**Kick-off: picking arm for textile sorting**

Municipal reuse and waste companies must now sort the textiles they collect, and buy their sorting cells by tender. They need an electric six-axis arm with a gripper that lifts single garments from a pile and drops them into bins around it. We plan 1,000 a year, in the middle price class.

- Payload 7 kg at the flange, gripper included; reach 0.7 m from shoulder to wrist.
- Heaviest garment 2.5 kg, wet. The gripper opens at least 35 mm and reports whether it holds cloth.
- Pressed into the pile, the tool gives way by at least 35 mm, pushes with 100 N at most, and signals contact before its travel is used up.
- Bins spread over 300°. A 150° turn takes 1.5 s, a full pick 8 s, over two shifts a day.
- Forearm roll ±160° with this gripper. The arm is also sold bare, with ±240°.
- Taught positions repeat within 0.1 mm.
- At most 75 kg with mounting plate and gripper. The base with its connectors, cable plugs not counted, stays within 360 × 320 mm.
- Given interfaces: cell beam, four M10 on 270 × 240 mm; arm foot, four M12 on a 160 mm square; tool flange ISO 9409-1-31.5-4-M5.
- Supply through a separate controller: 230 V single-phase, 400 W on average; air at 5 bar. Air, 24 V and Ethernet must be available on the forearm.
- Halls full of lint: IP40.
- ISO 10218-1. The arm holds its load when power fails, and a trapped person can be freed without drive power.
- Tenders ask for site repair: any motor or wearing drive part is changed with the arm still on its plate.

We machine and assemble in house, and buy from foundries, forges, moulders, sheet-metal, extrusion, rubber, spring, gear, electronics and coating firms.

The designer's answer:

**1. What the pile and the bins ask of each joint**

The hardest static case is the arm stretched level with 7 kg. The links are 340 and 366 mm, with a 12 mm elbow offset, so the wrist reaches 706 mm. The flange lies 82 mm further out. The payload alone loads the shoulder with 7 × 9.81 × 0.788 = 54 N m. With the links I estimate 139 N m.

The wrist's worst case is the gripper held level with a wet garment: 2.5 kg at 324 mm and 1.9 kg of tool at about 208 mm give 12 N m.

A 150° turn in 1.5 s needs 4.7 rad/s² and a peak of 200°/s. For the payload that is 7 × 0.788² × 4.7 = 20 N m on axis 1.

**2. Motors beside their axes**

A motor in line with the shoulder gear needs no belt. But the gear's back lies 74 mm from the middle, and a 400 W motor is 120 mm long, so the shoulder would reach 194 mm to that side. With a belt the motor lies across the swing under the shoulder, and the half width is 116 mm. Axes 1 to 5 therefore have belts. Axis 6 has a 70 mm motor straight on its gear, inside the tilt body.

Motor 1 stands upright in a rear box of the base. Under its gear it would block the hollow that the cables rise through.

Strain wave gears with crossed roller bearings suit the 0.1 mm target. A planetary gear of this ratio needs several stages, each with its own backlash.

| Axis | Motor, W | Belt | Gear | Asked, N m | Given, rated / peak |
|---|---|---|---|---|---|
| 1 | 400 | 24:36 | 80:1 | 20 plus links | 119 / 304 |
| 2 | 400 | 24:30 | 120:1 | about 139 | 140 / 217 |
| 3 | 200 | 24:26 | 120:1 | 31 plus forearm | 64 / 113 |
| 4 | 100 | 28:42 | 50:1 | 12 plus tilt body | 18.7 / 44 |
| 5 | 100 | 28:28 | 80:1 | 12 plus tilt body | 14 / 30 |
| 6 | 50 | none | 50:1 | 3.4, at 7 kg and 50 mm off centre | 6.2 / 18.7 |

The gears, not the motors, limit the rated torque of axes 2, 3 and 5.

**3. Two cheeks at shoulder, elbow and wrist**

One cheek would do for the gear's own bearing. But gears 2, 3 and 5 have no hollow shaft, so the cables would have to loop outside. A second cheek carries a hollow spigot in a ball bearing, and the harness enters on the axis. Drives lie on the right, cables on the left. The left cheeks of swing and lower arm are separate supports, so that the next link can slide in sideways.

The links are A356 sand castings. Steel weldments would endanger the 75 kg, and pressure die casting can't draw steel cores out of such closed rooms. The lower arm's waist is about 96 × 68 mm with an 11 mm wall. Even the shoulder's peak 217 N m gives only 217,000 / 56,000 = 4 MPa there. The wall is there for stiffness.

**4. Cables through a forearm that rolls 540°**

The bare arm rolls ±270°. Round leads twisted over the whole 366 mm forearm would take 270 / 0.366 = 738° a metre, and torsion cable bears about 360. So the six electric leads cross axis 4 as flat cables, 20 × 0.25 mm, wound like a clock spring between a still acetal spool and a turning acetal cup. They only bend. Four air tubes take the turn in a loose coil of three turns in the forearm's neck.

Tubes and flat tails share a 16 mm guard tube: (4 × 12.6 + 30) / 201 = 40% full.

On axes 1 to 3 the leads are loose greased cores that twist along the joint axes. Motor 6's two leads lie in a coil under the left wrist cover.

**5. Stops for turns of nearly a circle and more**

Axes 2 and 3 have a steel lug in a groove. On axis 1, 340° of travel plus an 18° lug leaves a wall of 2°, under 3 mm, and axis 4 turns more than once. There a loose steel key slides in a groove of each link, and each groove gives half the turn. Urethane pads land first, then steel. The pads are sized for teaching speed, 250 mm/s. ISO 10218-1 asks stops to halt the arm from full speed at full load, so the pads need more travel, at the cost of some range on axes 2 and 3, and lugs, keys and grooves must be worked out for that blow and strengthened. Axes 5 and 6 have only the controller's limits.

**6. A gripper that gives way**

A force sensor with a fast control loop could soften the push, but two springs on two 10 mm rods do it without control. The travel is 40 mm. Each spring has about 0.6 N/mm and is 17 mm preloaded. At full travel both push 2 × 0.6 × 57 = 68 N; the tool's weight adds at most 19 N. A photoelectric switch trips after 23 mm.

A bought parallel gripper gives 130 N a jaw at 5 bar. At a friction of 0.3 the pads hold 2 × 130 × 0.3 = 78 N. The garment, lifted at 5 m/s², asks 2.5 × 14.8 = 37 N. Rubber pads and toothed steel plates grip the cloth, and a reflection sensor behind a window in the finger sees it.

**7. Lint**

Each joint has a lip seal on its gear's side. The side and elbow covers lie on 1 mm rubber gaskets squeezed to 0.8 mm. The wrist covers are symmetrical about the forearm's middle line, so one moulding, turned over, serves left and right.

**Bought parts**

Servo motors with 24 V brakes and absolute encoders, housed gears, HTD belts, ball bearings, seals, gripper, valve, linear bushes, connectors and fasteners.

**Making**

- Nine links and supports: sand cast, gear and bearing seats machined, painted. Cores need openings; covers, plates and caps close those that lead outside.
- Covers, hood, junction box, fingers and sensor cases: injection moulded, with draft and mostly 2.5 to 3 mm walls. Harness guide, bush, spool and cup: moulded acetal.
- Plates, clamp rings and toothed plates: laser cut, then drilled or tapped where needed.
- Pulleys, shaft, trunnion and tool flange: turned, then milled. Arm pulleys are C45, wrist pulleys 6061.
- Stop lugs and keys: milled C45.
- Hub, tool adapter and bush blocks: milled 6061.
- Gaskets and finger pads: die cut.

**Assembly and service**

1. Press pins and most seals and bearings into the links; build motors with plates and pulleys.
2. Fit gear 1 from above and motor 1 from below; close the floor and bolt the base down.
3. Add stop key, swing, gear 2, lower arm, swing support and motor 2 with its belt; do the same at the elbow, where no key is needed.
4. Fit gear 4, its pulley, motor 4, belt and harness guide; then the second stop key, extension, spool, cup and forearm.
5. Add tilt body, gear 5, trunnion, axis 6 unit, flange, and motor 5 with its belt.
6. Plug in and tie the harness, close the covers, add hub, valve and gripper, and calibrate on the zero notches.

Motors 2, 3 and 5 come out sideways under their covers, motor 4 from behind, and motor 6 from the front with its gear. Motor plates slide at least ±1.5 mm to tension the belts.

**Check against the brief**

- Reach: met, 706 mm for 700.
- Payload 7 kg: to be tested. At full stretch gear 2 has almost no reserve: about 139 of 140 N m, before any acceleration. Its average over a pick has to be worked out with the links' true masses, and a larger gear fitted if that passes 140.
- Garment 2.5 kg: to be tested. I estimate 36 MPa in the plastic finger against 40 allowed, and 0.9 mm of bend at its tip.
- Opening: met, 40 mm for 35. Cloth sensing: to be tested.
- Give: met, 40 mm for 35, with a signal at 23 mm. Push: by calculation 87 N of 100 within the travel, but more once that is used up. The arm must halt in the 17 mm left after the signal, so its speed into the pile has to be worked out.
- Bins: met, 340° for 300°. Turn and 8 s pick: to be tested. Two-shift life: missed on the twisted cores of axes 1 and 3, and otherwise to be tested. The outer bins twist axis 1's by 150 / 0.3 = 500° a metre, past the 360 above. They need longer free lengths, for full travel to either side 170 / 360 = 0.47 m on axis 1 and 135 / 360 = 0.38 m on axis 3, for which room must be found.
- Roll: met, ±270° bare for ±240°, and ±180° with the gripper for ±160°. At some roll angles the junction box's plugs cut the elbow's range by 5°, which the controller must still be set to respect.
- Repeatability: to be tested.
- Mass: met, about 64 kg of 75. Base: met, 322 × 280 mm within 360 × 320.
- Beam, foot and flange interfaces: met, with four M10 holes on 270 × 240 mm, four M12 on a 160 mm square, and ISO 9409-1-31.5-4-M5.
- Average 400 W: to be tested. The motors total 1,250 W but don't all work at full power together.
- Forearm services: met, by four air unions, a 24 V socket and an Ethernet socket on the connector hub. This gripper takes up the 24 V socket and two of the four air lines.
- IP40: to be tested. The base's front cover has no gasket, and needs one if the test's 1 mm wire gets past its edge.
- ISO 10218-1: missed on the stops, which are sized only for teaching speed; the rest is to be assessed. Every motor has a brake, but that the load is held when power fails isn't shown: brake 2 needs 139 / (1.25 × 120) = 0.93 N m, which its maker has to confirm, and the valve must be piped to keep the jaws closed without current. A guarded release button has its own 24 V supply. As drawn it frees all six axes at once, which would let the whole arm drop. A six-way selector on the controller's cabinet, not in the model yet, must set which one the button frees, with the others still braked; what hangs on the freed axis still sinks, and must be held.
- Site repair: missed on axis 1, whose motor and belt come out from below. The opening behind the connector plate must grow, and the bosses over the motor's plate and the floor's edge behind the motor must make way, so that both pass out to the rear once the harness is unplugged in the base; what that costs the base in stiffness has to be worked out. Belt 4 also needs part of the harness drawn back.
- Price class: not costed.

**Open points**

The model that follows still lacks these, and all hold up its release:

- full-speed stops and the brake selector, for safety;
- motor 1's way out, before the base's pattern is made;
- longer twisting leads, before the life test.

design.py (build123d, millimetres) builds the pieces and their assembly, and ends with product, the parts list, where each made piece names the folder of its shop programs. Its other words: bodies: what moves as one, the first standing still; joins: how the copies of a body hold; joints: a tree, each at 0 in the pose drawn; stops: copies that meet at the end of a range; couples: gears, screws, belts and cables; followers: pushed along until they touch; springs: their two ends; cables: drawn only; order: each copy with the way it comes from, and how far; show: about six seconds of the product at work; stands: false if it is held, hung or bolted down; mounted: what a wall, door or bench holds; yearly: how many are made in a year; spec: the ratings, loads, sizes and flows of such a product; drives: what moves each axis; tools: tool points with their payload. Part 1 of 6:

FILE: design.py
"""Six-axis arm, 7 kg at 0.7 m, with a sprung garment gripper.

Each link is drawn in its own frame: X forward, Y to the arm's left, Z up in the calibration pose.
Drives lie in the right cheeks, cables in the left ones.
"""

import math
from collections import defaultdict, namedtuple
from functools import cache
from itertools import groupby

from build123d import *


# ---------------------------------------------------------------- axes
SHOULDER_Z, LOWER_ARM_L, ELBOW_OFFSET, FOREARM_L, WRIST_L = 399, 340, 12, 366, 82
POSE = {1: 44, 2: 32, 3: -1, 4: 0, 5: 59, 6: 44}
# The links would meet at -108 and +138.5 on axis 2 and at -218.5 and +62 on axis 3, so the elbow's 270 degrees lie between these
# The ranges are the bare arm's. With this tool and its leads on, the controller is set to +-180 on axes 4 and 6, and on axis 5 to +120 and to -105, where the hub's plug and lead stand in the tool's way.
RANGES = {1: (-170, 170), 2: (-100, 135), 3: (-213, 57), 4: (-270, 270), 5: (-130, 130), 6: (-400, 400)}
SPEEDS = {1: 288, 2: 240, 3: 300, 4: 400, 5: 405, 6: 600}
PAYLOAD_KG, AIR_BAR = 7, 5

# ---------------------------------------------------------------- shop sizes
DRAFT, FINE_DRAFT = 1.5, 1  # castings and covers; small mouldings, whose upright sides lean for it
STOCK = 2.5  # on machined faces of castings
BLEND, CORE_R, EDGE_R = 4, 3, 2  # castings: where two forms meet, corners of cores, outer edges
LEAD = 0.5  # lead-in chamfer of seats
PLAY = 0.02  # comes off pilots and spigots
TIGHT = 0.02  # interference of pressed pins and outer rings; the support bearings' inner rings slide
GLUE_GAP = 0.06  # in round seats that take retaining compound
RUBBER_FIT = 0.4  # oversize of the rubber on seals and caps
FLOAT = 0.4  # between a support bearing and its shoulder: the gear's own bearing locates the link
PITCH = {2.5: 0.45, 3: 0.5, 4: 0.7, 5: 0.8, 6: 1, 8: 1.25, 10: 1.5, 12: 1.75}
CLEARANCE = {2.5: 2.9, 3: 3.4, 4: 4.5, 5: 5.5, 6: 6.6, 8: 9, 10: 11, 12: 13.5}
CAP_HEAD = {2.5: (4.5, 2), 3: (5.5, 2.5), 4: (7, 3), 5: (8.5, 4), 6: (10, 5), 8: (13, 6), 10: (16, 8)}  # head, key
BUTTON_HEAD = {3: (5.7, 1.65, 2), 4: (7.6, 2.2, 2.5)}  # head, height, key

# ---------------------------------------------------------------- bought drive units
# Housed strain wave gears. z = 0 is the back of the flange, the output face lies at z = length.
Gear = namedtuple("Gear", "size ratio flange thick body length pilot pilot_l bolts out_pilot out_bolts hub hub_l hub_bolts hollow nose grams rated peak")
GEARS = {  # bolt rings are (circle, count, thread); rated and peak are the N m that the gear bears on average and when it speeds up
    1: Gear(32, 80, 138, 13, 113, 38, 100, 10, (125, 12, 6), 43, (54, 12, 6), 50, 12, (45, 6, 3), 35, 2, 3400, 167, 304),
    2: Gear(25, 120, 107, 10, 86, 40, 67, 6, (96, 12, 5), 30, (46, 8, 8), 30, 15.5, (22, 4, 4), 0, 2, 2100, 140, 217),
    3: Gear(20, 120, 93, 8, 72, 36, 56, 6, (82, 8, 5), 20, (32, 8, 6), 30, 15.5, (22, 4, 4), 0, 2, 1400, 64, 113),
    4: Gear(17, 50, 80, 8, 68, 30, 48, 6, (74, 12, 3), 26, (42, 6, 5), 38, 10, (31, 4, 3), 18, 2, 1000, 34, 44),  # its 60 mm track bears 124 N m of tilt
    5: Gear(14, 80, 73, 7, 56, 31, 38, 3, (65, 6, 4), 14, (23, 6, 4), 20, 5, (13, 3, 3), 0, 2, 560, 14, 30),
    6: Gear(14, 50, 73, 7, 56, 25, 38, 4, (65, 4, 4), 20, (47, 6, 3), 16, 3, (0, 0, 3), 0, 7, 520, 9, 23),
}
OUT_PILOT_H, HUB_PILOT, HUB_PILOT_H = 3, 6, 2
# A belt-driven gear has its input shaft in two sealed ball bearings (bore, outside, width); axis 4's first is the 6805. In a hollow gear a lip seal shuts the grease off from the bore.
INPUT_BEARINGS = {1: (50, 65, 7), 2: (30, 42, 7), 3: (30, 42, 7), 5: (20, 27, 4)}
TAIL_BEARINGS = {1: (40, 50, 6), 2: (15, 24, 5), 3: (15, 24, 5), 4: (25, 32, 4), 5: (8, 16, 5)}
TAIL_WALL, INPUT_SEAL_W = 3, 4
# One diamond pin clocks each gear's output and one its flange; both are pressed into the links and slide into the gear: size, radius on the output, angle on the flange
Pins = namedtuple("Pins", "d length radius angle")
GEAR_PINS = {1: Pins(5, 10, 40, -15), 2: Pins(5, 10, 30, 75), 3: Pins(5, 10, 25, 157.5), 4: Pins(3, 8, 25, 15), 5: Pins(3, 8, 19, 30), 6: Pins(3, 8, 23, None)}
CLAMP_RINGS, CLAMP_RING_T = {1: (43, 64.4), 2: (30, 59.6), 3: (20, 43), 4: (24, 54)}, 2  # steel rings that spread the output screws' load on the castings
EFFICIENCY = 0.78  # of a gear with its belt
# AC servo motors with brake and encoder. z = 0 is the mounting face, the shaft points up.
Motor = namedtuple("Motor", "watts torque frame length flange pilot bolts shaft shaft_l key brake_l encoder_l grams seal", defaults=[None])
Key = namedtuple("Key", "width length middle")  # DIN 6885 A
SERVO_400 = Motor(400, 1.27, 60, 120, 7, 50, (70, 4, 5), 14, 20, Key(5, 12, 13.5), 28, 22, 1750)
SERVO_200 = Motor(200, 0.64, 60, 104, 7, 50, (70, 4, 5), 14, 20, Key(5, 12, 13.5), 28, 22, 1400)
SERVO_100 = Motor(100, 0.32, 40, 93, 6, 30, (46, 2, 4), 8, 16, Key(3, 8, 10.5), 24, 20, 700)
SERVO_50 = Motor(50, 0.16, 38, 70, 6, 30, (46, 2, 4), 8, 14, None, 18, 16, 480, (8, 16, 4))  # a short-frame motor for robot wrists, with a flat, and a lip seal that keeps gear 6's grease from its brake
SHAFT_SHOULDER, SHAFT_FLAT, KEY_SUNK, KEYWAY_DEEP = 5, 0.5, 0.6, 0.46  # the last two are shares of a key's width
MOTORS = {1: SERVO_400, 2: SERVO_400, 3: SERVO_200, 4: SERVO_100, 5: SERVO_100, 6: SERVO_50}
MOTOR_RPM, MOTOR_OVERLOAD, MOTOR_PILOT_H, SLOT_TRAVEL = 7000, 3, 2.5, 3
MOTOR_PLATE_T = {1: 8, 2: 5, 3: 5, 4: 4, 5: 4}  # the first is aluminium, and leads the motor's heat into the base
# A motor's two leads. The power plug is too wide for the encoder's socket and the encoder's too long for the power socket; their in-line couplers differ likewise.
Lead = namedtuple("Lead", "name d plug coupler")
LEADS = (Lead("power", 4, (8, 10), (8, 20)), Lead("encoder", 3, (6, 12), (6, 18)))
PLUG_H, ANGLED_PLUG_H, PLUG_IN, PLUG_APART, SOCKET_SUNK = 9, 14, 3, 5, 6
PIGTAILS = (4, 6)  # these motors lie in closed rooms: they are plugged on the bench, and their leads end in couplers under a cover
# HTD belts: pitch, length, width, teeth of the motor's and of the gear's pulley
Belt = namedtuple("Belt", "pitch length width small large")
BELTS = {1: Belt(5, 275, 12, 24, 36), 2: Belt(5, 360, 12, 24, 30), 3: Belt(5, 420, 12, 24, 26), 4: Belt(3, 225, 6, 28, 42), 5: Belt(3, 345, 6, 28, 28)}
Tooth = namedtuple("Tooth", "under_pitch depth root tip flank face back set_screw")  # HTD grooves, ISO 13050: root and tip radius, and the flanks' flare in degrees
HTD = {5: Tooth(0.57, 2.16, 1.56, 0.48, 6, 13, 1.6, (4, 6)), 3: Tooth(0.38, 1.28, 0.91, 0.27, 8, 8, 1.2, (3, 6))}
PULLEY_FLANGE, PULLEY_RIM, PULLEY_SHIM = 1.5, 2.2, (14, 20, 2)
PULLEY_UP = {n: SHAFT_SHOULDER + (PULLEY_SHIM[2] if n == 1 else 0) for n in BELTS}
BEARINGS = {"6812": (60, 78, 10), "6808": (40, 52, 7), "6807": (35, 47, 7), "6805": (25, 37, 7)}
SEALS = {1: (113, 130, 6), 2: (86, 100, 6), 3: (72, 85, 6), 4: (68, 80, 6), 5: (56, 68, 5), 6: (56, 74, 5)}
Tube = namedtuple("Tube", "d wall length seat seat_l")  # stock tube with a turned seat, so long at its first and its second end
OUTPUT_BORES = {1: 34, 4: 22}  # of the hollow gears
GUARD_TUBES = {1: Tube(35, 2, 76, OUTPUT_BORES[1] - GLUE_GAP, (0, 17)), 4: Tube(18, 1, 176, 17.6, (4, 28))}
# Stops. Axes 2 and 3: a steel lug, sunk into the moving link, runs in a groove of the support. Axes 1 and 4 turn too far for that: a steel key slides
# in a groove of each link. Everywhere urethane pads land first; when they are pressed by a quarter, steel lands on the groove's end, with the links still 2 mm or more apart.
# The pads take the arm at its teaching speed of 250 mm/s, and the steel the drives' peak torque, at 105 MPa or less on the casting. From higher speeds the controller brakes
# the arm inside its range; a stop that is hit at such a speed is a crash, after which its steel, pads and groove and the gear are inspected and renewed.
Stop = namedtuple("Stop", "radius width depth half pad land")  # half: degrees from the middle of the lug or key to its end; pad: its length; land: how deep the steel lands
STOP = {1: Stop(79, 10, 14, 9, 20, 7), 2: Stop(48, 12, 12.5, 23, 8, 6), 3: Stop(40, 12, 12.5, 26, 8, 6), 4: Stop(45, 4.8, 7, 10, 10, 3)}
JOINT_GAP, STOP_CORNER, LUG_CORNER, STOP_FLOOR, PAD_SQUEEZE = 1, 2.5, 2.8, 4, 0.25
LUG_SOLID, LUG_SUNK, LUG_SCREW_L, LUG_THREAD = {2: 2.6, 3: 3.2}, {2: 6, 3: 5}, {2: 25, 3: 20}, {2: 13, 3: 9}  # degrees beyond the range at which steel lands
LUG_PLAY, LUG_SCREWS_APART, LUG_HEAD_ROOM, PAD_PROUD = 0.8, 13, 5.2, PAD_SQUEEZE * STOP[2].pad
KEY_BEYOND, KEY_PLAY, KEY_PAD = 1, 0.15, {1: (8.5, 6), 4: (4, 3.5)}  # the pads' sections leave them room to bulge
MARK_W, MARK_L, MARK_IN, MARK_DEPTH = 4, 11, 6, 1.5  # zero marks: two notches, 4 H8 wide, face each other across each joint, and take one ground 4 h6 gauge key
# Harness: ties on screwed mounts and posts; the encoders' cell
TIE_W, TIE_T, MOUNT, MOUNT_FOOT, MOUNT_BRIDGE, TALL_MOUNT, LOW_MOUNT = 3.6, 1, (10, 14), 2.5, 1.8, 17, 8
TRUNK_R, TRUNK_WIDE, TRUNK_OFF, CELL = 7.6, 5.4, 25, (14.5, 25)
LEAD_PLUG, LEAD_PLUG_IN = (8, 10), 4  # where the harness unplugs
DOWEL = (6, 16)
PIN_LAND, PIN_WIDE = 0.22, 0.7  # of a diamond pin's head, as shares of its diameter; its lands lie square to the line to the pilot or dowel that it works with
# Panel fittings: thread, pitch and length in the panel; collar and its height; nose and its length; bore of the nose
Port = namedtuple("Port", "m pitch length collar collar_h nose nose_l bore")
POWER_SOCKET, M12_SOCKET, M8_SOCKET = Port(36, 1.5, 10, 41, 2, 35, 16, 32), Port(12, 1, 8, 16, 3, 12, 9, 9), Port(8, 1, 8, 11, 3, 8, 7, 5.5)
PANEL_NUT_H, BUTTON_GUARD = 3, (13, 18, 10)
BRAKE_BUTTON, AIR_UNION = Port(12, 1, 12, 16, 2, 9, 3, 0), Port(8, 1, 8, 11, 4, 9, 2, 4)


def centres(n):
    """Distance of the two pulleys of axis n, from the belt's length."""
    b = BELTS[n]
    free = b.length - b.pitch * (b.small + b.large) / 2
    return (free + math.sqrt(free**2 - 2 * (b.pitch * (b.large - b.small) / math.pi) ** 2)) / 4


# ---------------------------------------------------------------- mounting plate and base
PLATE_T, PLATE_FRONT, PLATE_REAR, PLATE_HALF = 15, 158, 158, 140
PLATE_HOLES = [(x, y) for x in (-135, 135) for y in (-120, 120)]  # for the cell's beam
FOOT, FOOT_T, FOOT_R, FOOT_BOLTS, STUD_L = 210, 14, 14, 160, 65
FOOT_HOLES = [(x * FOOT_BOLTS / 2, y * FOOT_BOLTS / 2) for x in (1, -1) for y in (1, -1)]
FOOT_PINS, FOOT_SLOT = [(0, 95), (0, -95)], 2  # the second dowel stands in a slot, so much longer than wide
COLUMN_R, COLLAR_R, COLLAR_Z, BASE_H, BASE_WALL = 86, 89, 176, 190, 12
BASE_REAR, BASE_REAR_H = -138, 162
BASE_PLAN = [(0, 0, COLUMN_R), (-92, 88, -30), (-127, 41, 16), (-127, -41, 16), (-92, -88, -30)]
GEAR_1_Z, DECK_Z, MOTOR_1_Z = 162, 150, 127
FLOOR_PLAN, FLOOR_T, FLOOR_RECESS = [(0, 0, 83), (-108, 28, 14), (-108, -28, 14)], 10, 10.5
FLOOR_SCREWS = [(53, 53), (-18, 73), (-18, -73), (53, -53)]
TENSION_SCREWS, TENSION_SEAT, TENSION_BOSS, TENSION_HOLE = [(-100, -16), (-100, 16)], 161, 23, 9.5  # hold motor 1 from the top of the rear box
BASE_POST, BASE_POST_L, BASE_POST_AF = (17.5, 4), 105, 8
HATCH_HALF, HATCH_Z, HATCH_R, HATCH_T = 57, (18, 153), 8, 3
HATCH_SCREWS, HATCH_SEAT, HATCH_BOSS = [(y, z) for y in (-50, 50) for z in (25, 88, 146)], 58, 12
BASE_BOSS_Z, SYNC_TAB_Z, FOOT_HOLE_Z = 167, 182, 6
PANEL_HALF, PANEL_Z, PANEL_T = 49, (18, 146), 6
PANEL_SCREWS = [(y, z) for y in (-42, 42) for z in (26, 82, 138)]
PANEL_POWER, PANEL_BUTTON, PANEL_SIGNALS = (13, 53), (0, 122), [(20, 84), (20, 104), (-20, 104)]  # encoders, user, Ethernet
EARTH_SCREW = (0, 76)
PANEL_AIR = [(-22, z) for z in (40, 55, 70, 85)]

# ---------------------------------------------------------------- swing
SWING_Z, SWING_GAP, SWING_SPLIT, SWING_WALL, SWING_LEDGE = 191, 59, 92, 13, 215
SWING_ROWS = [  # z, front at the middle and at the corner, rear likewise, half width, corner cut along x and y, its radius
    (185, 87, 78, 89, 78, 92, 38, 15, 22), (238, 99, 89, 91, 76, 107, 40, 17, 22), (255, 94, 85, 87, 72, 112, 35, 18, 19),
    (282, 84, 71, 76, 63, 116, 25, 19, 13), (315, 66, 60, 64, 58, 116, 18, 19, 8), (355, 61.5, 57.5, 61, 57, 116, 16, 19, 7),
    (SHOULDER_Z, 60, 56.5, 60, 56.5, 116, 16, 19, 7)]
SADDLE = [(118, 206), (33, 333.5, 6), (0, 334.5), (-36, 333.5, 6), (-120, 207), (-120, 480), (118, 480)]
CHEEK_FLARE = (45, 13, 380)  # the cheeks' front edges fall back from x, by y, up to z
SWING_FLOOR, SADDLE_HOLE, CAP_H = 212, 65, 7
GEAR_2_Y, SWING_POCKET_Y, MOTOR_2_Y = 74, 85, 83
SWING_POCKET = [(0, SHOULDER_Z, 42), (-37, 250, 12), (37, 250, 12)]
SWING_COVER_SCREWS = [(0, 449.5, 90), (50, 403, 0), (52, 338, 0), (72, 252, -20), (14, 224, -90), (-56, 250, 200), (-51.5, 338, 180), (-50, 403, 180)]  # x, z, way of the notch
SUPPORT_2_SCREWS, SUPPORT_2_PINS = [(x, z) for x in (-36, 36) for z in (252, 304)], [(-36, 268), (36, 268)]
SUPPORT_WALL, SWING_TIE, MOTOR_2_TIE = 12, (0, 334), (31, 286)
CAL_PAD, CAL_PAD_Y, CAL_PLATE_T, CAL_SCREWS = (3, 204, 62, 17), 99, 1.5, [(-19, 204), (25, 204)]  # middle, size
PLATE_2_SLOTS = [(x, y) for x in (-20, 20) for y in (-37.5, 37.5)]

# ---------------------------------------------------------------- lower arm
BARREL_R, BARREL_HALF, ARM_WALL = 58, 58, 11
WAIST_ROWS = [(20, -51, 30, 54), (45, -51, 22, 51), (70, -51, 17, 49), (100, -51, 17, 48), (125, -51, 18, 49), (145, -51, 21, 52), (165, -51, 24, 54)]  # z, rear, front, half width
WAIST_R = 13
ARM_SIDE = ((0, LOWER_ARM_L, 52), (-19, 172, 36), (0, 163, 30), (61.5, 277, -30))
ARM_GAP, ARM_SPLIT, ARM_HALF, COVER_SLOPE = 55, 86, 105, 14
CROTCH = [(42, 198), (7, 231.5, 6), (0, 232), (-38, 231, 8), (-76, 200), (-76, 420), (80, 420), (80, 198)]
MOTOR_3_ROOM = [(-46.5, 146, 22), (21.5, 146, 18), (21.5, 211, 5), (5.5, 226, 5), (-35, 226, 5), (-46.5, 215, 5)]
GEAR_3_Y, ARM_POCKET_Y, MOTOR_3_Y, MOTOR_3_X = 68, 79, 77, -14.5
MOTOR_3_Z = LOWER_ARM_L - math.sqrt(centres(3) ** 2 - MOTOR_3_X**2)
ARM_POCKET = [(0, LOWER_ARM_L, 33), (MOTOR_3_X, MOTOR_3_Z, 28.5), (48, 274, -30)]
ARM_COVER_SCREWS = [(-37, 364, 147), (42.5, 352, 16), (25, 277, -10), (22.5, 210, 0), (-37, 151, 230), (-46.5, 256, 180)]
ARM_COVER_POSTS = [(-40, 168), (5, 162)]
WAIST_BOSS, WAIST_BOSS_Y, WAIST_BOSS_D = (-32, 76), 51, 14
PLATE_3_SLOTS = [(40, -9.5), (40, 1.5), (-39, 0)]  # the first two lie midway between the belt's skewed spans, 7 from its teeth
SUPPORT_3_SCREWS, SUPPORT_3_PINS = [(x, z) for x in (-36, 8) for z in (170, 214)], [(-36, 203), (8, 203)]
SMB_SIZE, SMB_AT, SMB_Y, SMB_HOLES = (52, 66), (-14, 271), 74, [(x, y) for x in (-22, 22) for y in (-29, 18)]  # measuring board
SMB_PLUGS = [(x, y) for x in (-21, 21) for y in (-19, -5.5, 8)] + [(-9, 29), (9, 29)]
ARM_TIE, MOTOR_3_TIE, CELL_TIE, CELL_Y = (-14, 228), (8, 188), (-23, 320), 71
BOARD_T = 1.6

# ---------------------------------------------------------------- elbow housing and extension
HOUSING_HALF, HOUSING_DISC_R, HOUSING_WALL, NOSE_R, NOSE_X = 54, 51, 6, 50, 87.5
BACK_Z, BACK_R, KEEL_CORNER = 11, 47, (22, -60, 16)
KEEL_FRONT, HOUSING_REAR = 67, -54
ELBOW_COVER_ROWS = [(-54.8, 0, 0), (-66, 1.2, 3), (-78, 5, 9), (-85, 11, 15)]  # x, drawn in by, keel lifted by
GEAR_4_X, BULKHEAD, MOTOR_4_X = 73, (-35, -23), -33
MOTOR_4_Z = ELBOW_OFFSET - centres(4)
ELBOW_COVER_SCREWS = [(26, 42, 50), (-26, 42, 130), (-36.5, -36, 186), (36.5, -36, -6)]
PLATE_4_SLOTS = [(x, y) for x in (-12, 12) for y in (-25.5, 25.5)]
HOOD_X, HOOD_HALF, HOOD_Z, HOOD_H, HOOD_SCREWS = (-44, 4), 25, 59, 28, [(-22, -18), (-22, 18)]
HOOD_WALL, HOOD_R = 3, 21
VALVE, VALVE_BASE, VALVE_X, VALVE_SCREWS, VALVE_SEAT = (40, 16, 17), 5, -20, [(-32, 0), (-8, 0)], 15
NOSE_LUG_Z, NOSE_LUG_R, SIDE_TAB, SIDE_TAB_Y = -54, 5.5, (44, 58, -19, -5, 2), (-34, -50)
ELBOW_POST, ELBOW_POST_L = (28.5, -17), 18
# The input shaft of axis 4 is located by its 6805: the outer ring between a shoulder and a retainer, the inner ring between a collar and the pulley, under a circlip
DRIVE_SHAFT_END, DRIVE_SHAFT_FLANGE, DRIVE_SHAFT_COLLAR, SHAFT_PULLEY_X, SHAFT_PULLEY_BOSS = -52, 5, (27, 4), -49, (32, 28)
SHAFT_KEY, SHAFT_KEY_SUNK = Key(3, 10, 106), 1.5
CIRCLIP_T, CIRCLIP_WIDE, CIRCLIP_GROOVE = 1.2, 3, (23.9, 1.3)  # DIN 471, 25 x 1.2
RETAINER_T, RETAINER_BORE, RETAINER_R, LOBE_R = 2, 34, 20.5, 4.5
PIGTAIL_WAY = (29, -19.5)  # width and top of the notch over motor 4
# Guard tube 4 stands still: an acetal guide with a bell mouth holds its rear end, and an acetal bush in the gear's output turns round its front seat
GUIDE_POSTS, GUIDE_POST_L, GUIDE_T, GUIDE_H, GUIDE_BELL, GUIDE_COUPLERS = (54, 3, 3), 18, 3, 8, 3.5, (-26, 8)
BUSH_L, BUSH_FLANGE_T, BELL_BORE, TUBE_FLOAT, TUBE_TIGHT, MOULDED_PLAY = 12, 4.9, 15.8, 0.5, 0.08, 0.2
BUSH_FLAT = 0.7  # on the flange, where the gate is cut off clear of the bore
TUBE_NOTCH, TUBE_KEY_H = (4, 3, 1.6), 1.8  # width, depth and corner of a notch in each end of the tube; guide and spool key into them
# No electric lead twists on axis 4: the six cross it as flat cables, wound like a clock spring between a spool on the guard tube and a cup in the extension
RIBBON_W, RIBBON_T, RIBBON_PITCH, RIBBON_BEND, RIBBON_PLAY = 20, 0.25, 0.3, 2, 1.5
RIBBON_R, RIBBON_TURNS, RIBBON_IN, RIBBON_OUT = (12, 25), 6, 105, -45  # at mid travel: first and last radius, whole turns, and the angles of the two ends
TAIL, TAIL_Y, TAIL_TURN, TAIL_WALL_R = (10, 3), -4.6, (-68, -15), 36.5  # their stacked tails: section; place in the tube, behind the guide and in the forearm's neck
RIBBON_COUPLERS = {"power": (20, 7, 19), "signal": (18, 9, 27)}  # length, thickness, and how far under the axis
RIBBON_COUPLER_W, RIBBON_COUPLER_Y, RIBBON_TIE_Y, GUIDE_RIB, GUIDE_RIBS = 12, 1, 6, (1.8, 11, 4), [(-6, 22.5), (8, 22.5)]
SPOOL_SOCKET, SPOOL_HUB, SPOOL_FLANGE, SPOOL_SLOT = 8, 21.2, (51.6, 2.5), 3.6
SPOOL_L = SPOOL_SOCKET + SPOOL_FLANGE[1] + RIBBON_W + RIBBON_PLAY - TUBE_FLOAT
CUP_WALL, CUP_COLLAR, CUP_BELL, CUP_LEAN, GATE_FLAT = 1.6, (21, 1.6), 2, 0.3, 0.4
TONGUE_R, TONGUE_L, TONGUE_ROOT, NECK_NOTCH = (24.6, 26.6), 13, 4, (14, 30, 3.1)  # the notch that keys the cup: width, reach from the axis, corner
# The four air tubes pass through the spool, and take the turn in a loose heat-set coil in the forearm's neck, whose end is tied under the hub
HOSE_D, HOSE_Y, HOSE_BUNDLE_R, HOSE_BEND, HOSE_TURNS, HOSE_COIL_X, FOREARM_POST_L = 4, 2.3, 5, 15, 3, (172, 205), 20
EXTENSION_X, EXTENSION_R, EXTENSION_FLAT, EXTENSION_BORE = (88.5, 150), (50, 47), 40, 56
EXTENSION_BOLTS = (66, 4, 6)

# ---------------------------------------------------------------- forearm and wrist
FOREARM_SIDE = ((FOREARM_L, 0, 49), (228, 0, 49))
FOREARM_GAP, FOREARM_SPLIT, FOREARM_HALF, FORK_X, NECK_R = 46, 62, 80, 284, 46.5
FORK_HOLE, NECK_BORE, NECK_BORE_L, GEAR_5_Y, MOTOR_5_Y = 78, 46, 18, 61, 59.5
MOTOR_5_X, CHANNEL_Y, WRIST_TIE, COUPLER_TIE = FOREARM_L - centres(5), 56, (305, 0), (276, 0)
# Motor 6's two leads take the tilt by bending, in a loose greased coil between the trunnion and the left cover: its middle, radius, and first and last level and angle at mid travel
WRIST_COIL_X, WRIST_COIL_R, WRIST_COIL_Y, WRIST_COIL_TURN, WRIST_BEND = 353, 26, (66, 74.5), (120, -540), 16
WRIST_COVER_SCREWS = [(258, 41.5, 90), (328, 41.5, 90), (398, 27, 40), (398, -27, -40), (328, -41.5, -90), (258, -41.5, -90)]
NECK_BOSS = (165, -5)
FORK_BOSS_X, FORK_BOSS_Z, FORK_BOSS_R = 288.5, 44.3, 5.5  # raised to clear the cap
FORK_BOSS_FACE = 18  # the boss is faced right out to its lower corners, where the tool flange's rim passes
HUB_X, HUB_HALF, HUB_Z, HUB_DECK, HUB_TOP, HUB_SLOPE = (180, 280), 32, 46, 60, 73, 35
HUB_SCREWS, HUB_CREST = [(x, y) for x in (187, 271) for y in (-25, 25)], 18
HUB_AIR, HUB_SOCKETS, HUB_SOCKET_X, HUB_ROOF = [(222, 53), (244, 53)], (-9, 9), 212, 57.5
TRUNNION_FLANGE, TRUNNION_T, TRUNNION_Y, TRUNNION_PILOT, TRUNNION_BORE, TRUNNION_BOLTS = 72, 4, 54, 56, 26, (64, 4, 4)
TILT_R, TILT_HALF, TILT_NOSE_R, TILT_NOSE_X, TILT_WALL = 48, 45, 43, 72, 6
TILT_BLOCK, TILT_BLOCK_HOLES = (66, 49, 15), [(53, -8), (53, 8)]  # front, top, half width
TILT_SEAT, TILT_SEAT_Z = (10, 26, 3, 53), 48.5  # the machined field round the block's holes
GEAR_6_X, ADAPTER_6_T, MOTOR_6_ROOM, PLUG_6_ROOM = 41, 7, (43, 43, 7), (26, 28, 7, 13)
FLANGE_RIM = (79, 3)  # covers the seal, and brings the flange's zero notch under the nose's
ISO_PILOT, ISO_PILOT_H, ISO_BORE, ISO_BOLTS, ISO_PIN = 40, 6, 20, (31.5, 4, 5), 5  # ISO 9409-1-31.5-4-M5

# ---------------------------------------------------------------- covers
COVER_WALL, COVER_SEAT, NOTCH_D, GASKET_T, GASKET_GAP, GASKET_W = 2.5, 4, 9.4, 1, 0.8, 6
INNER_R, NOTCH_R = COVER_WALL / 2, 0.6  # where the walls of a moulding meet inside; round a screw's seat
SHUT_OFF = math.tan(math.radians(3))  # the lean of a wall in whose opening the mould's halves meet
SWING_COVER_EDGE = [(-49, 205), (-78.5, 258), (-100, 480), (110, 480), (99, 259.5), (53, 205)]  # leaves the flat lower corners a land of 0.8
GATE_PAD = (7, 2.4, 0.2)  # width, height, and how far it stands out: a flat under or behind a round cover, where its gate is cut off clear of the gasket
TAPPING_PILOT = {2.2: 1.8, 2.9: 2.3}

# ---------------------------------------------------------------- junction box
BOX_AT, BOX_SIZE, BOX_H, BOX_R, BOX_WALL, LID_T = (317, -2), (76, 60), 20, 7, 2.5, 4
BOX_FIXINGS, KNOCK_OUT_T = [(-27, 2), (27, 2)], 1.2
LID_SCREWS = [(x, y) for x in (-32, 32) for y in (-24, 24)]
LID_SOCKETS, LID_LARGE = [(-21, 16), (0, 16), (21, 16), (-21, -16), (0, -16)], (20, -15)
BOX_BOARD, BOX_BOARD_Z, BOX_BOARD_HOLES = (52, 48), 8, [(-20, 0), (20, 0)]

# ---------------------------------------------------------------- gripper: z = 0 on the flange, the fingers open along X
ADAPTER_T, ADAPTER_R, ROD_Y, ROD_D, ROD_IN = 26, 30, 36, 10, 15
ADAPTER_EAR_R = 8  # slim enough to pass the fork at every angle of axis 6
PLUNGE, SWITCH_AT, SWITCH_SEAT, SWITCH_OUT, SWITCH_RANGE = 40, (27, -16), -17, 15, 24  # trips 23 into the plunge
GRIPPER_W, GRIPPER_D, GRIPPER_Z = 63, 42, (-164, -88)
BLOCK_Z, BLOCK_R, BLOCK_EAR, BLOCK_SCREW_X, BLOCK_SCREW_Z = (-147, -109), 17, 12, 24, -126
BUSH, BUSH_SCREW_X = (10, 19, 29), 12.5
SPRING_D, SPRING_WIRE, SPRING_COILS, SPRING_FREE = 16, 1.4, 18, 100
STOP_WASHER = (18, 2)
JAW_X, JAW_HALF, JAW_Z, JAW_SCREWS, JAW_TRAVEL = (11, 22), 8, -202, (-179, -193), (-5, 16)
FINGER_X, FINGER_HALF, FINGER_Z = (5, 39), 24, (-262, -170)
FINGER_FACE = [(22, -205), (29, -207, 2), (29, -212, 2), (5, -217, 3)]
FINGER_WALL, FINGER_SEAT = 3, 26
FINGER_RIB_Y, FINGER_RIB_T, FINGER_RIB_R, FINGER_RIB_END = 9, 3.2, 1, -223  # two ribs carry the grip from the neck to the screws
FINGER_LIP_T, FINGER_LIP_H, FINGER_LIP_Z = 2.2, 8, (-238, -195)
FINGER_WASHER = (12, 1)  # ISO 10644 L, captive on the screws that hold a finger to its jaw
FINGER_BOSS, FINGER_BOSS_X, FINGER_BOSS_D = (26.2, -192), 28, 5.6  # on one flank, with a screw in it
PAD_T, PAD_HALF, PAD_Z = 1, 22, (-262, -222)  # the pads meet 1 mm before each jaw's stop
CASE_T, CASE_HALF, CASE_SEAT, CASE_SOCKET_Z = 14, 26, 3, -208
CASE_SCREWS = [(y, z) for y in (-19.5, 19.5) for z in (-188, -245)]
CLAW_T, CLAW_TOP, CLAW_SCREWS, TOOTH_PITCH, TOOTH_H = 1, -221, [(11, -231), (35, -256)], 6.8, 5
TOOTH_PROUD = PAD_T - 0.1  # the claws' teeth close with the pads
WINDOW_D, WINDOW_Z, SENSOR_X, SENSOR_BOARD, SENSOR_HOLES = 14, -237, 22, (28, 26), [(-10.5, 0), (10.5, 0)]
SENSOR_PADS, WIRE_PITCH = (0, -9.5), 3.6
AIR_PORTS = [(-9, -117), (9, -104)]

BASE = Pos(0, 0, PLATE_T) * Rot(0, 0, -90)
SWING = BASE * Rot(0, 0, POSE[1])
LOWER_ARM = SWING * Pos(0, 0, SHOULDER_Z) * Rot(0, POSE[2], 0)
HOUSING = LOWER_ARM * Pos(0, 0, LOWER_ARM_L) * Rot(0, POSE[3], 0)
FOREARM = HOUSING * Pos(0, 0, ELBOW_OFFSET) * Rot(POSE[4], 0, 0)
TILT = FOREARM * Pos(FOREARM_L, 0, 0) * Rot(0, POSE[5], 0)
FLANGE = TILT * Pos(WRIST_L, 0, 0) * Rot(POSE[6], 0, 0)
TOOL = FLANGE * Rot(0, -90, 0) * Rot(0, 0, 90)


# ================================================================ sketches and features
UNIT = {"X": Vector(1, 0, 0), "Y": Vector(0, 1, 0), "Z": Vector(0, 0, 1)}
OVER = Rot(180, 0, 0)
SLOPE, TAPER = math.tan(math.radians(DRAFT)), math.tan(math.radians(FINE_DRAFT))
CUTS = []  # the machined features of the piece that was built last, for its programs


def polar(r, degrees):
    return r * math.cos(math.radians(degrees)), r * math.sin(math.radians(degrees))


def plane(axis, level):
    """The plane square to an axis; its sketch coordinates are the other two axes, in their order."""
    return {"X": Plane.YZ.offset(level), "Y": Plane.XZ.offset(-level), "Z": Plane.XY.offset(level)}[axis]


def spot(way, level, u=0, v=0):
    """A place on a face that looks along way, such as "-Y"."""
    axis = way[1]
    return Location(Plane(plane(axis, level).from_local_coords((u, v)), UNIT["Y" if axis == "X" else "X"], UNIT[axis] * int(way[0] + "1")))


def spots(way, level, points):
    return [spot(way, level, *p[:2]) for p in points]


def ring(at, bolts, z=0, start=0):
    """The places of a bolt ring (circle, count, thread) about at."""
    return [at * Rot(0, 0, start + 360 * k / bolts[1]) * Pos(bolts[0] / 2, 0, z) for k in range(bolts[1])]


def over(places):
    return [p * OVER for p in places]


def lifted(places, z):
    return [p * Pos(0, 0, z) for p in places]


def outline(corners, inset=0.0):
    """A closed sketch through corners (u, v) or (u, v, radius), drawn inset further in."""
    points = [Vector(*c[:2]) for c in corners]
    hand = math.copysign(1, sum(a.cross(b).Z for a, b in zip(points, points[1:] + points[:1])))
    bends = []
    for k, p in enumerate(points):
        a, b = (p - points[k - 1]).normalized(), (points[(k + 1) % len(points)] - p).normalized()
        turn = math.atan2(a.cross(b).Z, a.dot(b))
        p += Vector(-(a + b).Y, (a + b).X) * (hand * inset / (1 + a.dot(b)))
        r = max(corners[k][2] - inset * math.copysign(1, turn * hand), min(corners[k][2], 1)) if len(corners[k]) > 2 else 0
        run = r * math.tan(abs(turn) / 2)
        bends.append((p - a * run, p + (b - a).normalized() * (r / math.cos(turn / 2) - r), p + b * run) if r else (p, p))
    edges = []
    for bend, following in zip(bends, bends[1:] + bends[:1]):
        if len(bend) == 3:
            edges.append(Edge.make_three_point_arc(*bend))
        if (following[0] - bend[-1]).length > 1e-6:
            edges.append(Edge.make_line(bend[-1], following[0]))
    return Wire(edges)


def oblong(u0, u1, v0, v1, r=0):
    return [(u, v, r) if r else (u, v) for u, v in ((u0, v0), (u1, v0), (u1, v1), (u0, v1))]


def centred(w, h, r=0, u=0, v=0):
    return oblong(u - w / 2, u + w / 2, v - h / 2, v + h / 2, r)


def band(circles, inset=0.0):
    """A closed sketch that runs anticlockwise round circles (u, v, radius); a negative radius is a hollow."""
    wheels = [(Vector(u, v), r - inset) for u, v, r in circles]
    pairs = list(zip(wheels, wheels[1:] + wheels[:1]))
    normals = [math.degrees(math.atan2((b - a).Y, (b - a).X) - math.acos((ra - rb) / (b - a).length)) for (a, ra), (b, rb) in pairs]
    edges = []
    for k, ((a, ra), (b, rb)) in enumerate(pairs):
        sweep = (normals[k] - normals[k - 1] + 90) % 360 - 90 if ra > 0 else -((normals[k - 1] - normals[k]) % 360)
        edges.append(Edge.make_three_point_arc(*(a + Vector(*polar(ra, normals[k - 1] + sweep * f)) for f in (0, 0.5, 1))))
        edges.append(Edge.make_line(a + Vector(*polar(ra, normals[k])), b + Vector(*polar(rb, normals[k]))))
    return Wire(edges)


def sector(r, width, a, b, corner, far_corner=None):
    """A curved strip of middle radius r, from the angle a to b, with rounded corners."""
    def end(angle, inward, c):
        turns = [angle + inward * math.degrees(math.asin(c / (r + s * (width / 2 - c)))) for s in (-1, 1)]
        middles = [Vector(*polar(r + s * (width / 2 - c), t)) for s, t in zip((-1, 1), turns)]
        out = Vector(*polar(1, angle - inward * 90))
        return [(m + rim * c, m + (rim + out).normalized() * c, m + out * c) for m, rim in zip(middles, (Vector(*polar(-1, turns[0])), Vector(*polar(1, turns[1]))))]
    near, far = end(a, 1, corner), end(b, -1, far_corner or corner)
    rims = [Edge.make_three_point_arc(p[0], polar(r + s * width / 2, (a + b) / 2), q[0]) for s, p, q in zip((-1, 1), near, far)]
    return Wire([*rims, *[Edge.make_three_point_arc(*arc) for arc in near + far], *[Edge.make_line(p[2], q[2]) for p, q in (near, far)]])


def prism(axis, a, b, sketch):
    """A sketch, or its corners, extruded along an axis from a to b."""
    wire = sketch if isinstance(sketch, Wire) else outline(sketch)
    return Solid.extrude(plane(axis, a) * Face(wire), UNIT[axis] * (b - a))


def lofted(axis, sections, ruled=True):
    """A loft through (level, sketch)."""
    return Solid.make_loft([plane(axis, level) * wire for level, wire in sections], ruled=ruled)


def drafted(axis, half, corners, draft=SLOPE):
    """A block that is widest at the parting, level 0 of the axis, and tapers to both sides."""
    return lofted(axis, [(-half, outline(corners, half * draft)), (0, outline(corners)), (half, outline(corners, half * draft))])


def tapered(axis, root, tip, corners, inset=0.0):
    """A moulded block that narrows from root to tip."""
    return lofted(axis, [(root, outline(corners, inset)), (tip, outline(corners, inset + abs(tip - root) * TAPER))])


def spun(profile, at=Location()):
    """A solid of revolution about the z axis of at, from corners (radius, z)."""
    return Solid.revolve(Plane.XZ * Face(outline(profile)), 360, Axis.Z).moved(at)


def drum(axis, a, b, d, u=0, v=0, end=None):
    """A cylinder along an axis, or a cone that ends at the diameter end."""
    return spun([(0, a), (d / 2, a), ((end or d) / 2, b), (0, b)], spot("+" + axis, 0, u, v))


def barrel(axis, a, b, d, u=0, v=0):
    """A cast cylinder that lies in the parting: both ends are low cones, with stock for facing."""
    rise = d / 2 * 4 * SLOPE
    return spun([(0, a - STOCK - rise), (d / 2, a - STOCK), (d / 2, b + STOCK), (0, b + STOCK + rise)], spot("+" + axis, 0, u, v))


def hollow(axis, a, b, sketch):
    """A part of a sand core: a prism with rounded ends."""
    solid = prism(axis, a, b, sketch)
    return solid.fillet(CORE_R, solid.faces().filter_by(Axis((0, 0, 0), UNIT[axis])).edges())


def round_hollow(profile, at=Location()):
    """A round part of a sand core, with its corners rounded."""
    inner = [(*p, min(CORE_R, 0.45 * math.dist(a, p), 0.45 * math.dist(p, b))) for a, p, b in zip(profile, profile[1:], profile[2:])]
    return spun([profile[0], *inner, profile[-1]], at)


def blend(radius=BLEND):
    """Rounds the edges that the last feature made."""
    fillet(BuildPart._get_context().edges(Select.NEW), radius)


def ease(axis, opening, radius, edges=None):
    """Rounds the corners of a moulding's room that the last feature made, or these, but none in its opening."""
    edges = BuildPart._get_context().edges(Select.NEW) if edges is None else edges
    fillet([e for e in edges if abs(e.center().dot(UNIT[axis]) - opening) > 0.01], radius)


def cut(*solids):
    add(list(solids), mode=Mode.SUBTRACT)


def keep(solid):
    add(solid, mode=Mode.INTERSECT)


def note(kind, **sizes):
    """Lists a machined feature, with the work as it is before."""
    CUTS.append(dict(kind=kind, work=BuildPart._get_context().part, **sizes))


def turn(profile):
    """The turned body of a piece, about its z axis."""
    note("turn", profile=profile)
    revolve(Plane.XZ * Face(outline(profile)), Axis.Z)


def groove(d, a, b):
    """A turned groove down to the diameter d, from a to b."""
    note("groove", d=d, a=a, b=b)
    cut(spun(oblong(d / 2, d, a, b)))


def pocket(way, level, sketch, height):
    """Mills a flat floor at level inside a sketch, through all that stands up to height above it."""
    wire = sketch if isinstance(sketch, Wire) else outline(sketch)
    note("pocket", at=spot(way, level), wire=plane(way[1], level) * wire, height=height)
    cut(prism(way[1], level, level + height * int(way[0] + "1"), wire))

def recess(at, sketch, depth, above=0):
    """Mills a sketch, drawn about at, so deep into that face."""
    wire, floor = sketch if isinstance(sketch, Wire) else outline(sketch), at * Pos(0, 0, -depth)
    note("pocket", at=floor, wire=floor * wire, height=depth + above)
    cut(prism("Z", 0, depth + above, wire).moved(floor))


def face(way, level, height=12):
    """Faces off all that stands beyond level."""
    note("face", at=spot(way, level), height=height)
    cut(prism(way[1], level, level + height * int(way[0] + "1"), centred(1200, 1200)))


def bore(places, d, depth, fit=False, above=0):
    """Round pockets. A fit is bored to H7 and has a lead-in."""
    places = places if isinstance(places, list) else [places]
    mouth = [(d / 2, -LEAD), (d / 2 + LEAD, 0)] if fit else [(d / 2, above)]
    note("bore", places=places, d=d, depth=depth, fit=fit, above=above)
    shape = spun([(0, -depth), (d / 2, -depth), *mouth, (0, above)])
    cut(*[shape.moved(p) for p in places])


def spigot(at, d, height, clear):
    """Leaves a round spigot with a lead-in standing on the face at, and mills that face clear round it."""
    note("spigot", at=at, d=d, height=height, clear=clear)
    cut(spun([(d / 2, 0), (clear / 2, 0), (clear / 2, height + 1), (d / 2 - LEAD, height + 1), (d / 2 - LEAD, height), (d / 2, height - LEAD)], at))


def around(at, d, height):
    """Mills all round a boss of diameter d down to the face at."""
    note("around", at=at, d=d, height=height)
    cut(spun(oblong(d / 2, 600, 0, height), at))


def back_face(at, d, near, far, through):
    """A recess behind a wall, from near to far under at, cut by a side cutter that enters through the wall's bore."""
    note("back", at=at, d=d, near=near, far=far, through=through)
    cut(spun([(0, -far), (d / 2, -far), (d / 2, -near), (0, -near)], at))


def point_of(d):
    return d / 2 / math.tan(math.radians(59))


def drill(places, d, depth, through=True, ream=False, above=0):
    """Drilled holes; a blind one ends in the drill's point. A reamed one is drilled 0.2 smaller and 1 deeper."""
    note("ream" if ream else "drill", places=places, d=d, depth=depth, through=through, above=above)
    small, deep = (round(d - 0.2, 1), depth + 1) if ream and not through else (d, depth)
    tip = [(0, -deep)] if through else [(0, -deep - point_of(small))]
    wall = [(small / 2, -deep), (small / 2, -depth), (d / 2, -depth)] if deep > depth else [(d / 2, -depth)]
    mouth = [(d / 2, -0.3), (d / 2 + 0.3, 0), (0, 0)] if ream else [(d / 2, above), (0, above)]
    shape = spun([*tip, *wall, *mouth])
    cut(*[shape.moved(p) for p in places])


def tap(places, m, depth, through=False, pitch=None, above=0):
    """Tapped holes; a blind one is drilled three pitches deeper."""
    pitch = pitch or PITCH[m]
    small = round(m - pitch, 1)
    note("tap", places=places, m=m, pitch=pitch, d=small, depth=depth, through=through, above=above)
    deep = depth + 3 * pitch
    tip = [(0, -depth)] if through else [(0, -deep - point_of(small)), (small / 2, -deep), (small / 2, -depth)]
    shape = spun([*tip, (m / 2, -depth), (m / 2, above), (0, above)])
    cut(*[shape.moved(p) for p in places])


def holes(places, d, depth):
    """Plain holes of bought, printed and laser-cut pieces."""
    shape = spun(oblong(0, d / 2, -depth, 0))
    cut(*[shape.moved(p) for p in places])


def slot_sketch(u, v, w, length):
    return centred(length + w, w, w / 2, u, v)


def top(level, points):
    return spots("+Z", level, points)


# ================================================================ where gears and motors sit in their links
GEAR_AT = {  # in the link that holds the gear
    1: spot("+Z", GEAR_1_Z) * Rot(0, 0, 15), 2: spot("+Y", -GEAR_2_Y, 0, SHOULDER_Z) * Rot(0, 0, 15),
    3: spot("+Y", -GEAR_3_Y, 0, LOWER_ARM_L) * Rot(0, 0, -40), 4: spot("+X", GEAR_4_X, 0, ELBOW_OFFSET),
    5: spot("+Y", -GEAR_5_Y, FOREARM_L), 6: spot("+X", GEAR_6_X) * Rot(0, 0, 45)}
OUTPUT_AT = {  # in the link that the gear turns
    1: spot("+Z", GEAR_1_Z), 2: spot("+Y", -GEAR_2_Y), 3: spot("+Y", -GEAR_3_Y), 4: spot("+X", GEAR_4_X),
    5: spot("+Y", -GEAR_5_Y), 6: spot("+X", GEAR_6_X - WRIST_L)}
MOTOR_AT = {  # x of each points to its gear
    1: spot("+Z", MOTOR_1_Z, -centres(1)), 2: spot("-Y", -MOTOR_2_Y, 0, SHOULDER_Z - centres(2)) * Rot(0, 0, 90),
    3: spot("-Y", -MOTOR_3_Y, MOTOR_3_X, MOTOR_3_Z) * Rot(0, 0, 90), 4: spot("-X", MOTOR_4_X, 0, MOTOR_4_Z) * Rot(0, 0, -90),
    5: spot("-Y", -MOTOR_5_Y, MOTOR_5_X), 6: spot("+X", GEAR_6_X - ADAPTER_6_T)}
PLATE_SLOTS = {2: PLATE_2_SLOTS, 3: PLATE_3_SLOTS, 4: PLATE_4_SLOTS, 5: PLATE_4_SLOTS}


def plate_screws(n):
    return [MOTOR_AT[n] * Pos(*p) for p in PLATE_SLOTS[n]]


def output_face(n, z=0):
    return OUTPUT_AT[n] * Pos(0, 0, GEARS[n].length + z)


def output_pin(n):
    """Midway between two bolts, in the gear's frame."""
    return Rot(0, 0, 180 / GEARS[n].out_bolts[1]) * Pos(GEAR_PINS[n].radius, 0, GEARS[n].length)


def flange_pin(n, z=0):
    return Rot(0, 0, GEAR_PINS[n].angle) * Pos(GEARS[n].bolts[0] / 2, 0, z)


FLANGE_PIN_AT = {n: GEAR_AT[n] * (flange_pin(n, GEARS[n].thick) * OVER if n == 5 else flange_pin(n)) for n in BELTS}  # gear 5 bears on its flange's front


def flange_pin_hole(n):
    drill([FLANGE_PIN_AT[n]], GEAR_PINS[n].d - TIGHT, GEAR_PINS[n].length / 2, through=False, ream=True)


def output_seat(n, mouth, web):
    """In the link that gear n turns: seal seat, room for the gear's body, pilot bore, and bolt and dowel holes through the web."""
    g, at = GEARS[n], output_face(n) * OVER
    bore(at * Pos(0, 0, mouth), SEALS[n][1], SEALS[n][2], fit=True)
    bore(at * Pos(0, 0, mouth - SEALS[n][2]), g.body + 3, mouth - SEALS[n][2], above=1)
    bore(at, g.out_pilot, web + 3, fit=True)
    drill(over(ring(output_face(n), g.out_bolts)), CLEARANCE[g.out_bolts[2]], web + 3)
    drill([OUTPUT_AT[n] * output_pin(n) * OVER], GEAR_PINS[n].d - TIGHT, web + STOCK + 1, ream=True)


def bearing_seat(at, name, shoulder):
    bore(at, BEARINGS[name][1] - TIGHT, BEARINGS[name][2], fit=True)
    bore(at, shoulder, BEARINGS[name][2] + 8)


# The two faces of each stop, on the fixed and on the moving link; x points to the middle of the groove or lug.
STOP_FACES = {
    1: (spot("+Z", BASE_H) * Rot(0, 0, 180), spot("-Z", SWING_Z) * Rot(0, 0, 180)),
    2: (spot("-Y", SWING_GAP, 0, SHOULDER_Z) * Rot(0, 0, 90), spot("+Y", BARREL_HALF) * Rot(0, 0, -90 - sum(RANGES[2]) / 2)),
    3: (spot("-Y", ARM_GAP, 0, LOWER_ARM_L) * Rot(0, 0, 90), spot("+Y", HOUSING_HALF) * Rot(0, 0, -90 - sum(RANGES[3]) / 2)),
    4: (spot("+X", NOSE_X, 0, ELBOW_OFFSET) * Rot(0, 0, -90), spot("-X", EXTENSION_X[0]) * Rot(0, 0, 90))}
KEY_SWING = {n: (RANGES[n][1] + KEY_BEYOND) / 2 for n in (1, 4)}  # each of a key's two grooves gives half of the turn


def lug_groove(n):
    s = STOP[n]
    end = (RANGES[n][1] - RANGES[n][0]) / 2 + LUG_SOLID[n] + s.half
    recess(STOP_FACES[n][0], sector(s.radius, s.width + 2 * LUG_PLAY, -end, end, LUG_CORNER + 0.6), s.depth)


def lug_screws(n, z):
    return [Rot(0, 0, side * math.degrees(LUG_SCREWS_APART / 2 / STOP[n].radius)) * Pos(STOP[n].radius, 0, z) for side in (-1, 1)]


def lug_seat(n):
    """The pocket's ends take the blow; the screws only hold the lug down."""
    s, at = STOP[n], STOP_FACES[n][1]
    end = s.half + math.degrees(PLAY / s.radius)
    recess(at, sector(s.radius, s.width + 2 * PLAY, -end, end, LUG_CORNER + PLAY), LUG_SUNK[n])
    tap([at * p for p in lug_screws(n, -LUG_SUNK[n])], 5, LUG_THREAD[n])


def lug_boss(n):
    """The metal that the core leaves round a lug's threads."""
    s = STOP[n]
    return prism("Z", -LUG_SUNK[n] - LUG_THREAD[n] - 6, 0, sector(s.radius, s.width, 6 - s.half, s.half - 6, 5)).moved(STOP_FACES[n][1])


def pad_sweep(n):
    return math.degrees(STOP[n].pad / STOP[n].radius)


def key_groove(n, moving):
    s = STOP[n]
    end = KEY_SWING[n] + s.half + pad_sweep(n)
    recess(STOP_FACES[n][moving], sector(s.radius, s.width + 2 * KEY_PLAY, -end, end, STOP_CORNER + PLAY), s.depth)


def zero_mark(at, edge, turn=0, above=0, depth=MARK_DEPTH):
    """A notch that runs outward over the edge of a joint's face."""
    recess(at * Rot(0, 0, turn), oblong(edge - MARK_IN, edge - MARK_IN + MARK_L, -MARK_W / 2, MARK_W / 2, 1.6), depth, above)


def cheek_pad(gap, d, z):
    """Stock on the inner face of a right cheek."""
    return barrel("Y", -gap - 10, -gap, d, 0, z)


def cheek_face(gap, d, z, recess_d):
    """The running face of a right cheek, cut from the open side by a side cutter that starts in the gear's recess."""
    back_face(spot("+Y", 2 * STOCK - gap, 0, z), d, 0, 2 * STOCK, recess_d)


def mount_seats(level, points):
    """Spot faces and threads for tie mounts, in a cheek that opens to the left."""
    bore(spots("+Y", level, points), 19, 0, above=20)
    tap(spots("+Y", level, points), 3, 6.5)


# ================================================================ castings
# Each has its outside as cast, a core that runs out into its prints, and its machining.
@cache
def base_outside():
    with BuildPart() as part:
        add(prism("Z", -10, BASE_REAR_H + 2, band(BASE_PLAN)))
        keep(drafted("Y", 100, oblong(BASE_REAR - STOCK - 1.5, 120, -20, BASE_REAR_H + 1)))
        add(spun([(0, BASE_REAR_H - 8), (COLUMN_R, BASE_REAR_H - 8), (COLUMN_R, COLLAR_Z - 1.5), (COLLAR_R, COLLAR_Z), (COLLAR_R, BASE_H + 8), (0, BASE_H + 8)]))
        keep(drafted("Y", 120, oblong(-200, 200, -2 * STOCK, BASE_H + 2 * STOCK)))
        foot = drafted("Y", FOOT / 2, oblong(-FOOT / 2, FOOT / 2, -2 * STOCK, FOOT_T + 1.5 + FOOT / 2 * SLOPE))
        add(foot & prism("Z", -30, 30, centred(FOOT + 2, FOOT, FOOT_R + 4)))
        fillet(part.edges(Select.NEW).filter_by_position(Axis.Z, FOOT_T, BASE_H), BLEND)
        add(drum("X", COLUMN_R - 4, COLUMN_R + 3, 14, 0, BASE_BOSS_Z, 12))
        add(drafted("Y", 9, oblong(COLLAR_R - 6, COLLAR_R + 3, SYNC_TAB_Z - 4, SYNC_TAB_Z + 4, 3), 0.12))
    return part.part


def hatch_sketch(inset=0.0):
    return outline(oblong(-HATCH_HALF, HATCH_HALF, *HATCH_Z, HATCH_R), inset)


@cache
def base_core():
    g = GEARS[1]
    with BuildPart() as part:
        add(hollow("Z", FLOOR_RECESS + 6, DECK_Z, band(BASE_PLAN, BASE_WALL)))
        keep(prism("Z", 0, BASE_H, oblong(BASE_REAR + 12, 100, -100, 100)))
        add(prism("Z", -35, FLOOR_RECESS + 8, band(FLOOR_PLAN, 7)))
        cut(*[prism("Z", -40, DECK_Z + 1, oblong(43, 90, *sorted((s * 42, s * 80)), 5)) for s in (1, -1)])  # ribs behind the front cover's screws
        cut(*[drum("Z", -40, 28, 18, *p) for p in FLOOR_SCREWS if p[0] < 0])
        cut(*[drum("Z", MOTOR_1_Z + MOTOR_PLATE_T[1] - STOCK, DECK_Z + 1, TENSION_BOSS, *p) for p in TENSION_SCREWS])
        add(round_hollow([(0, DECK_Z - 5), (g.pilot / 2 - STOCK, DECK_Z - 5), (g.pilot / 2 - STOCK, GEAR_1_Z + STOCK),
                          (g.flange / 2 - 2, GEAR_1_Z + STOCK), (g.flange / 2 - 2, BASE_H + 35), (0, BASE_H + 35)]))
        add(prism("X", 40, COLUMN_R + 25, hatch_sketch(-0.6)) - drum("Z", 0, BASE_H, 2 * (COLUMN_R - HATCH_T)))
        add(prism("X", 40, COLUMN_R + 5, oblong(-41, 41, HATCH_Z[0] + 12, HATCH_Z[1] - 12, 8)))
        add(prism("X", BASE_REAR - 30, BASE_REAR + 20, oblong(-PANEL_HALF + 14, PANEL_HALF - 14, PANEL_Z[0] + 12, PANEL_Z[1] - 12, 8)))
    return part.part


def make_base():
    g = GEARS[1]
    with BuildPart() as part:
        add(base_outside())
        cut(base_core())
        face("-Z", 0)
        pocket("-Z", FLOOR_RECESS, band(FLOOR_PLAN, -0.3), FLOOR_RECESS)
        tap(spots("-Z", FLOOR_RECESS, FLOOR_SCREWS), 5, 10)
        drill(spots("-Z", 0, FOOT_HOLES), CLEARANCE[12], FOOT_T + 5)
        hole, slot = spots("-Z", 0, FOOT_PINS)
        drill([hole], DOWEL[0], DOWEL[1] / 2 + 1, through=False, ream=True)
        recess(slot * Rot(0, 0, 90), slot_sketch(0, 0, DOWEL[0] + PLAY, FOOT_SLOT), DOWEL[1] / 2 + 1)
        bore(spots("-Z", MOTOR_1_Z + MOTOR_PLATE_T[1], TENSION_SCREWS), TENSION_BOSS + 3, 0, above=2 * STOCK)
        face("+Z", BASE_H)
        bore(spot("+Z", BASE_H), g.flange + 2, BASE_H - GEAR_1_Z)
        bore(GEAR_AT[1], g.pilot, GEAR_1_Z - DECK_Z + 1, fit=True)
        tap(ring(GEAR_AT[1], g.bolts), g.bolts[2], GEAR_1_Z - DECK_Z + 3)
        flange_pin_hole(1)
        key_groove(1, moving=False)
        zero_mark(spot("+Z", BASE_H), COLLAR_R)
        bore(top(TENSION_SEAT, TENSION_SCREWS), STOP_WASHER[0] + SLOT_TRAVEL + 1, 0, above=4)
        drill(top(TENSION_SEAT, TENSION_SCREWS), TENSION_HOLE, TENSION_SEAT - MOTOR_1_Z - MOTOR_PLATE_T[1])
        bore(spots("+X", HATCH_SEAT, HATCH_SCREWS), HATCH_BOSS + 1, 0, above=20)
        tap(spots("+X", HATCH_SEAT, HATCH_SCREWS), 4, 9)
        tap([spot("+X", COLUMN_R + 3, 0, BASE_BOSS_Z)], 5, 7)
        tap([spot("+X", FOOT / 2, 0, FOOT_HOLE_Z)], 4, 7)
        face("-X", BASE_REAR)
        tap(spots("-X", BASE_REAR, PANEL_SCREWS), 4, 8)
        bore(top(FOOT_T, FOOT_HOLES), 26, 0, above=8)
    return part.part


def swing_section(row, inset=0.0):
    z, front, front_corner, rear, rear_corner, half, dx, dy, r = row
    side = [(front_corner, half - dy, r), (front_corner - dx, half, r), (dx - rear_corner, half, r), (-rear_corner, half - dy, r)]
    return z, outline([(front, 0, 150), *side, (-rear, 0, 150), *[(x, -y, r) for x, y, r in side[::-1]]], inset)


@cache
def swing_skin(inset=0.0):
    """The swing with its support and both covers, as one body."""
    sections = [swing_section(row, inset) for row in SWING_ROWS]
    crown = Face(sections[-1][1]).split(Plane.YZ).faces()[0].moved(Pos(0, 0, SHOULDER_Z))
    with BuildPart() as part:
        add(lofted("Z", sections[:3]))
        add(lofted("Z", sections[2:], ruled=False))
        revolve(crown, Axis((0, 0, SHOULDER_Z), (0, -1, 0)), 180)
    return part.part


def cheek_flare(side):
    """The facet on a cheek's inner front edge, under the round hub."""
    x, back, z = CHEEK_FLARE
    plan = [(x - 8, side * (SWING_GAP - 8)), (x + back, side * (SWING_GAP + back)), (130, side * (SWING_GAP + back + 4)), (130, side * (SWING_GAP - 8))]
    return (prism("Z", 230, z, plan) & prism("Y", -90, 90, SADDLE)) - drum("Y", -90, 90, 2 * BARREL_R - 1, 0, SHOULDER_Z)


def beyond(y, z, side=1):
    """All that lies outside y and above z on one side, with the draft of a pull along X."""
    return drafted("X", 130, oblong(*sorted((side * y, side * 200)), z, 600), -SLOPE)
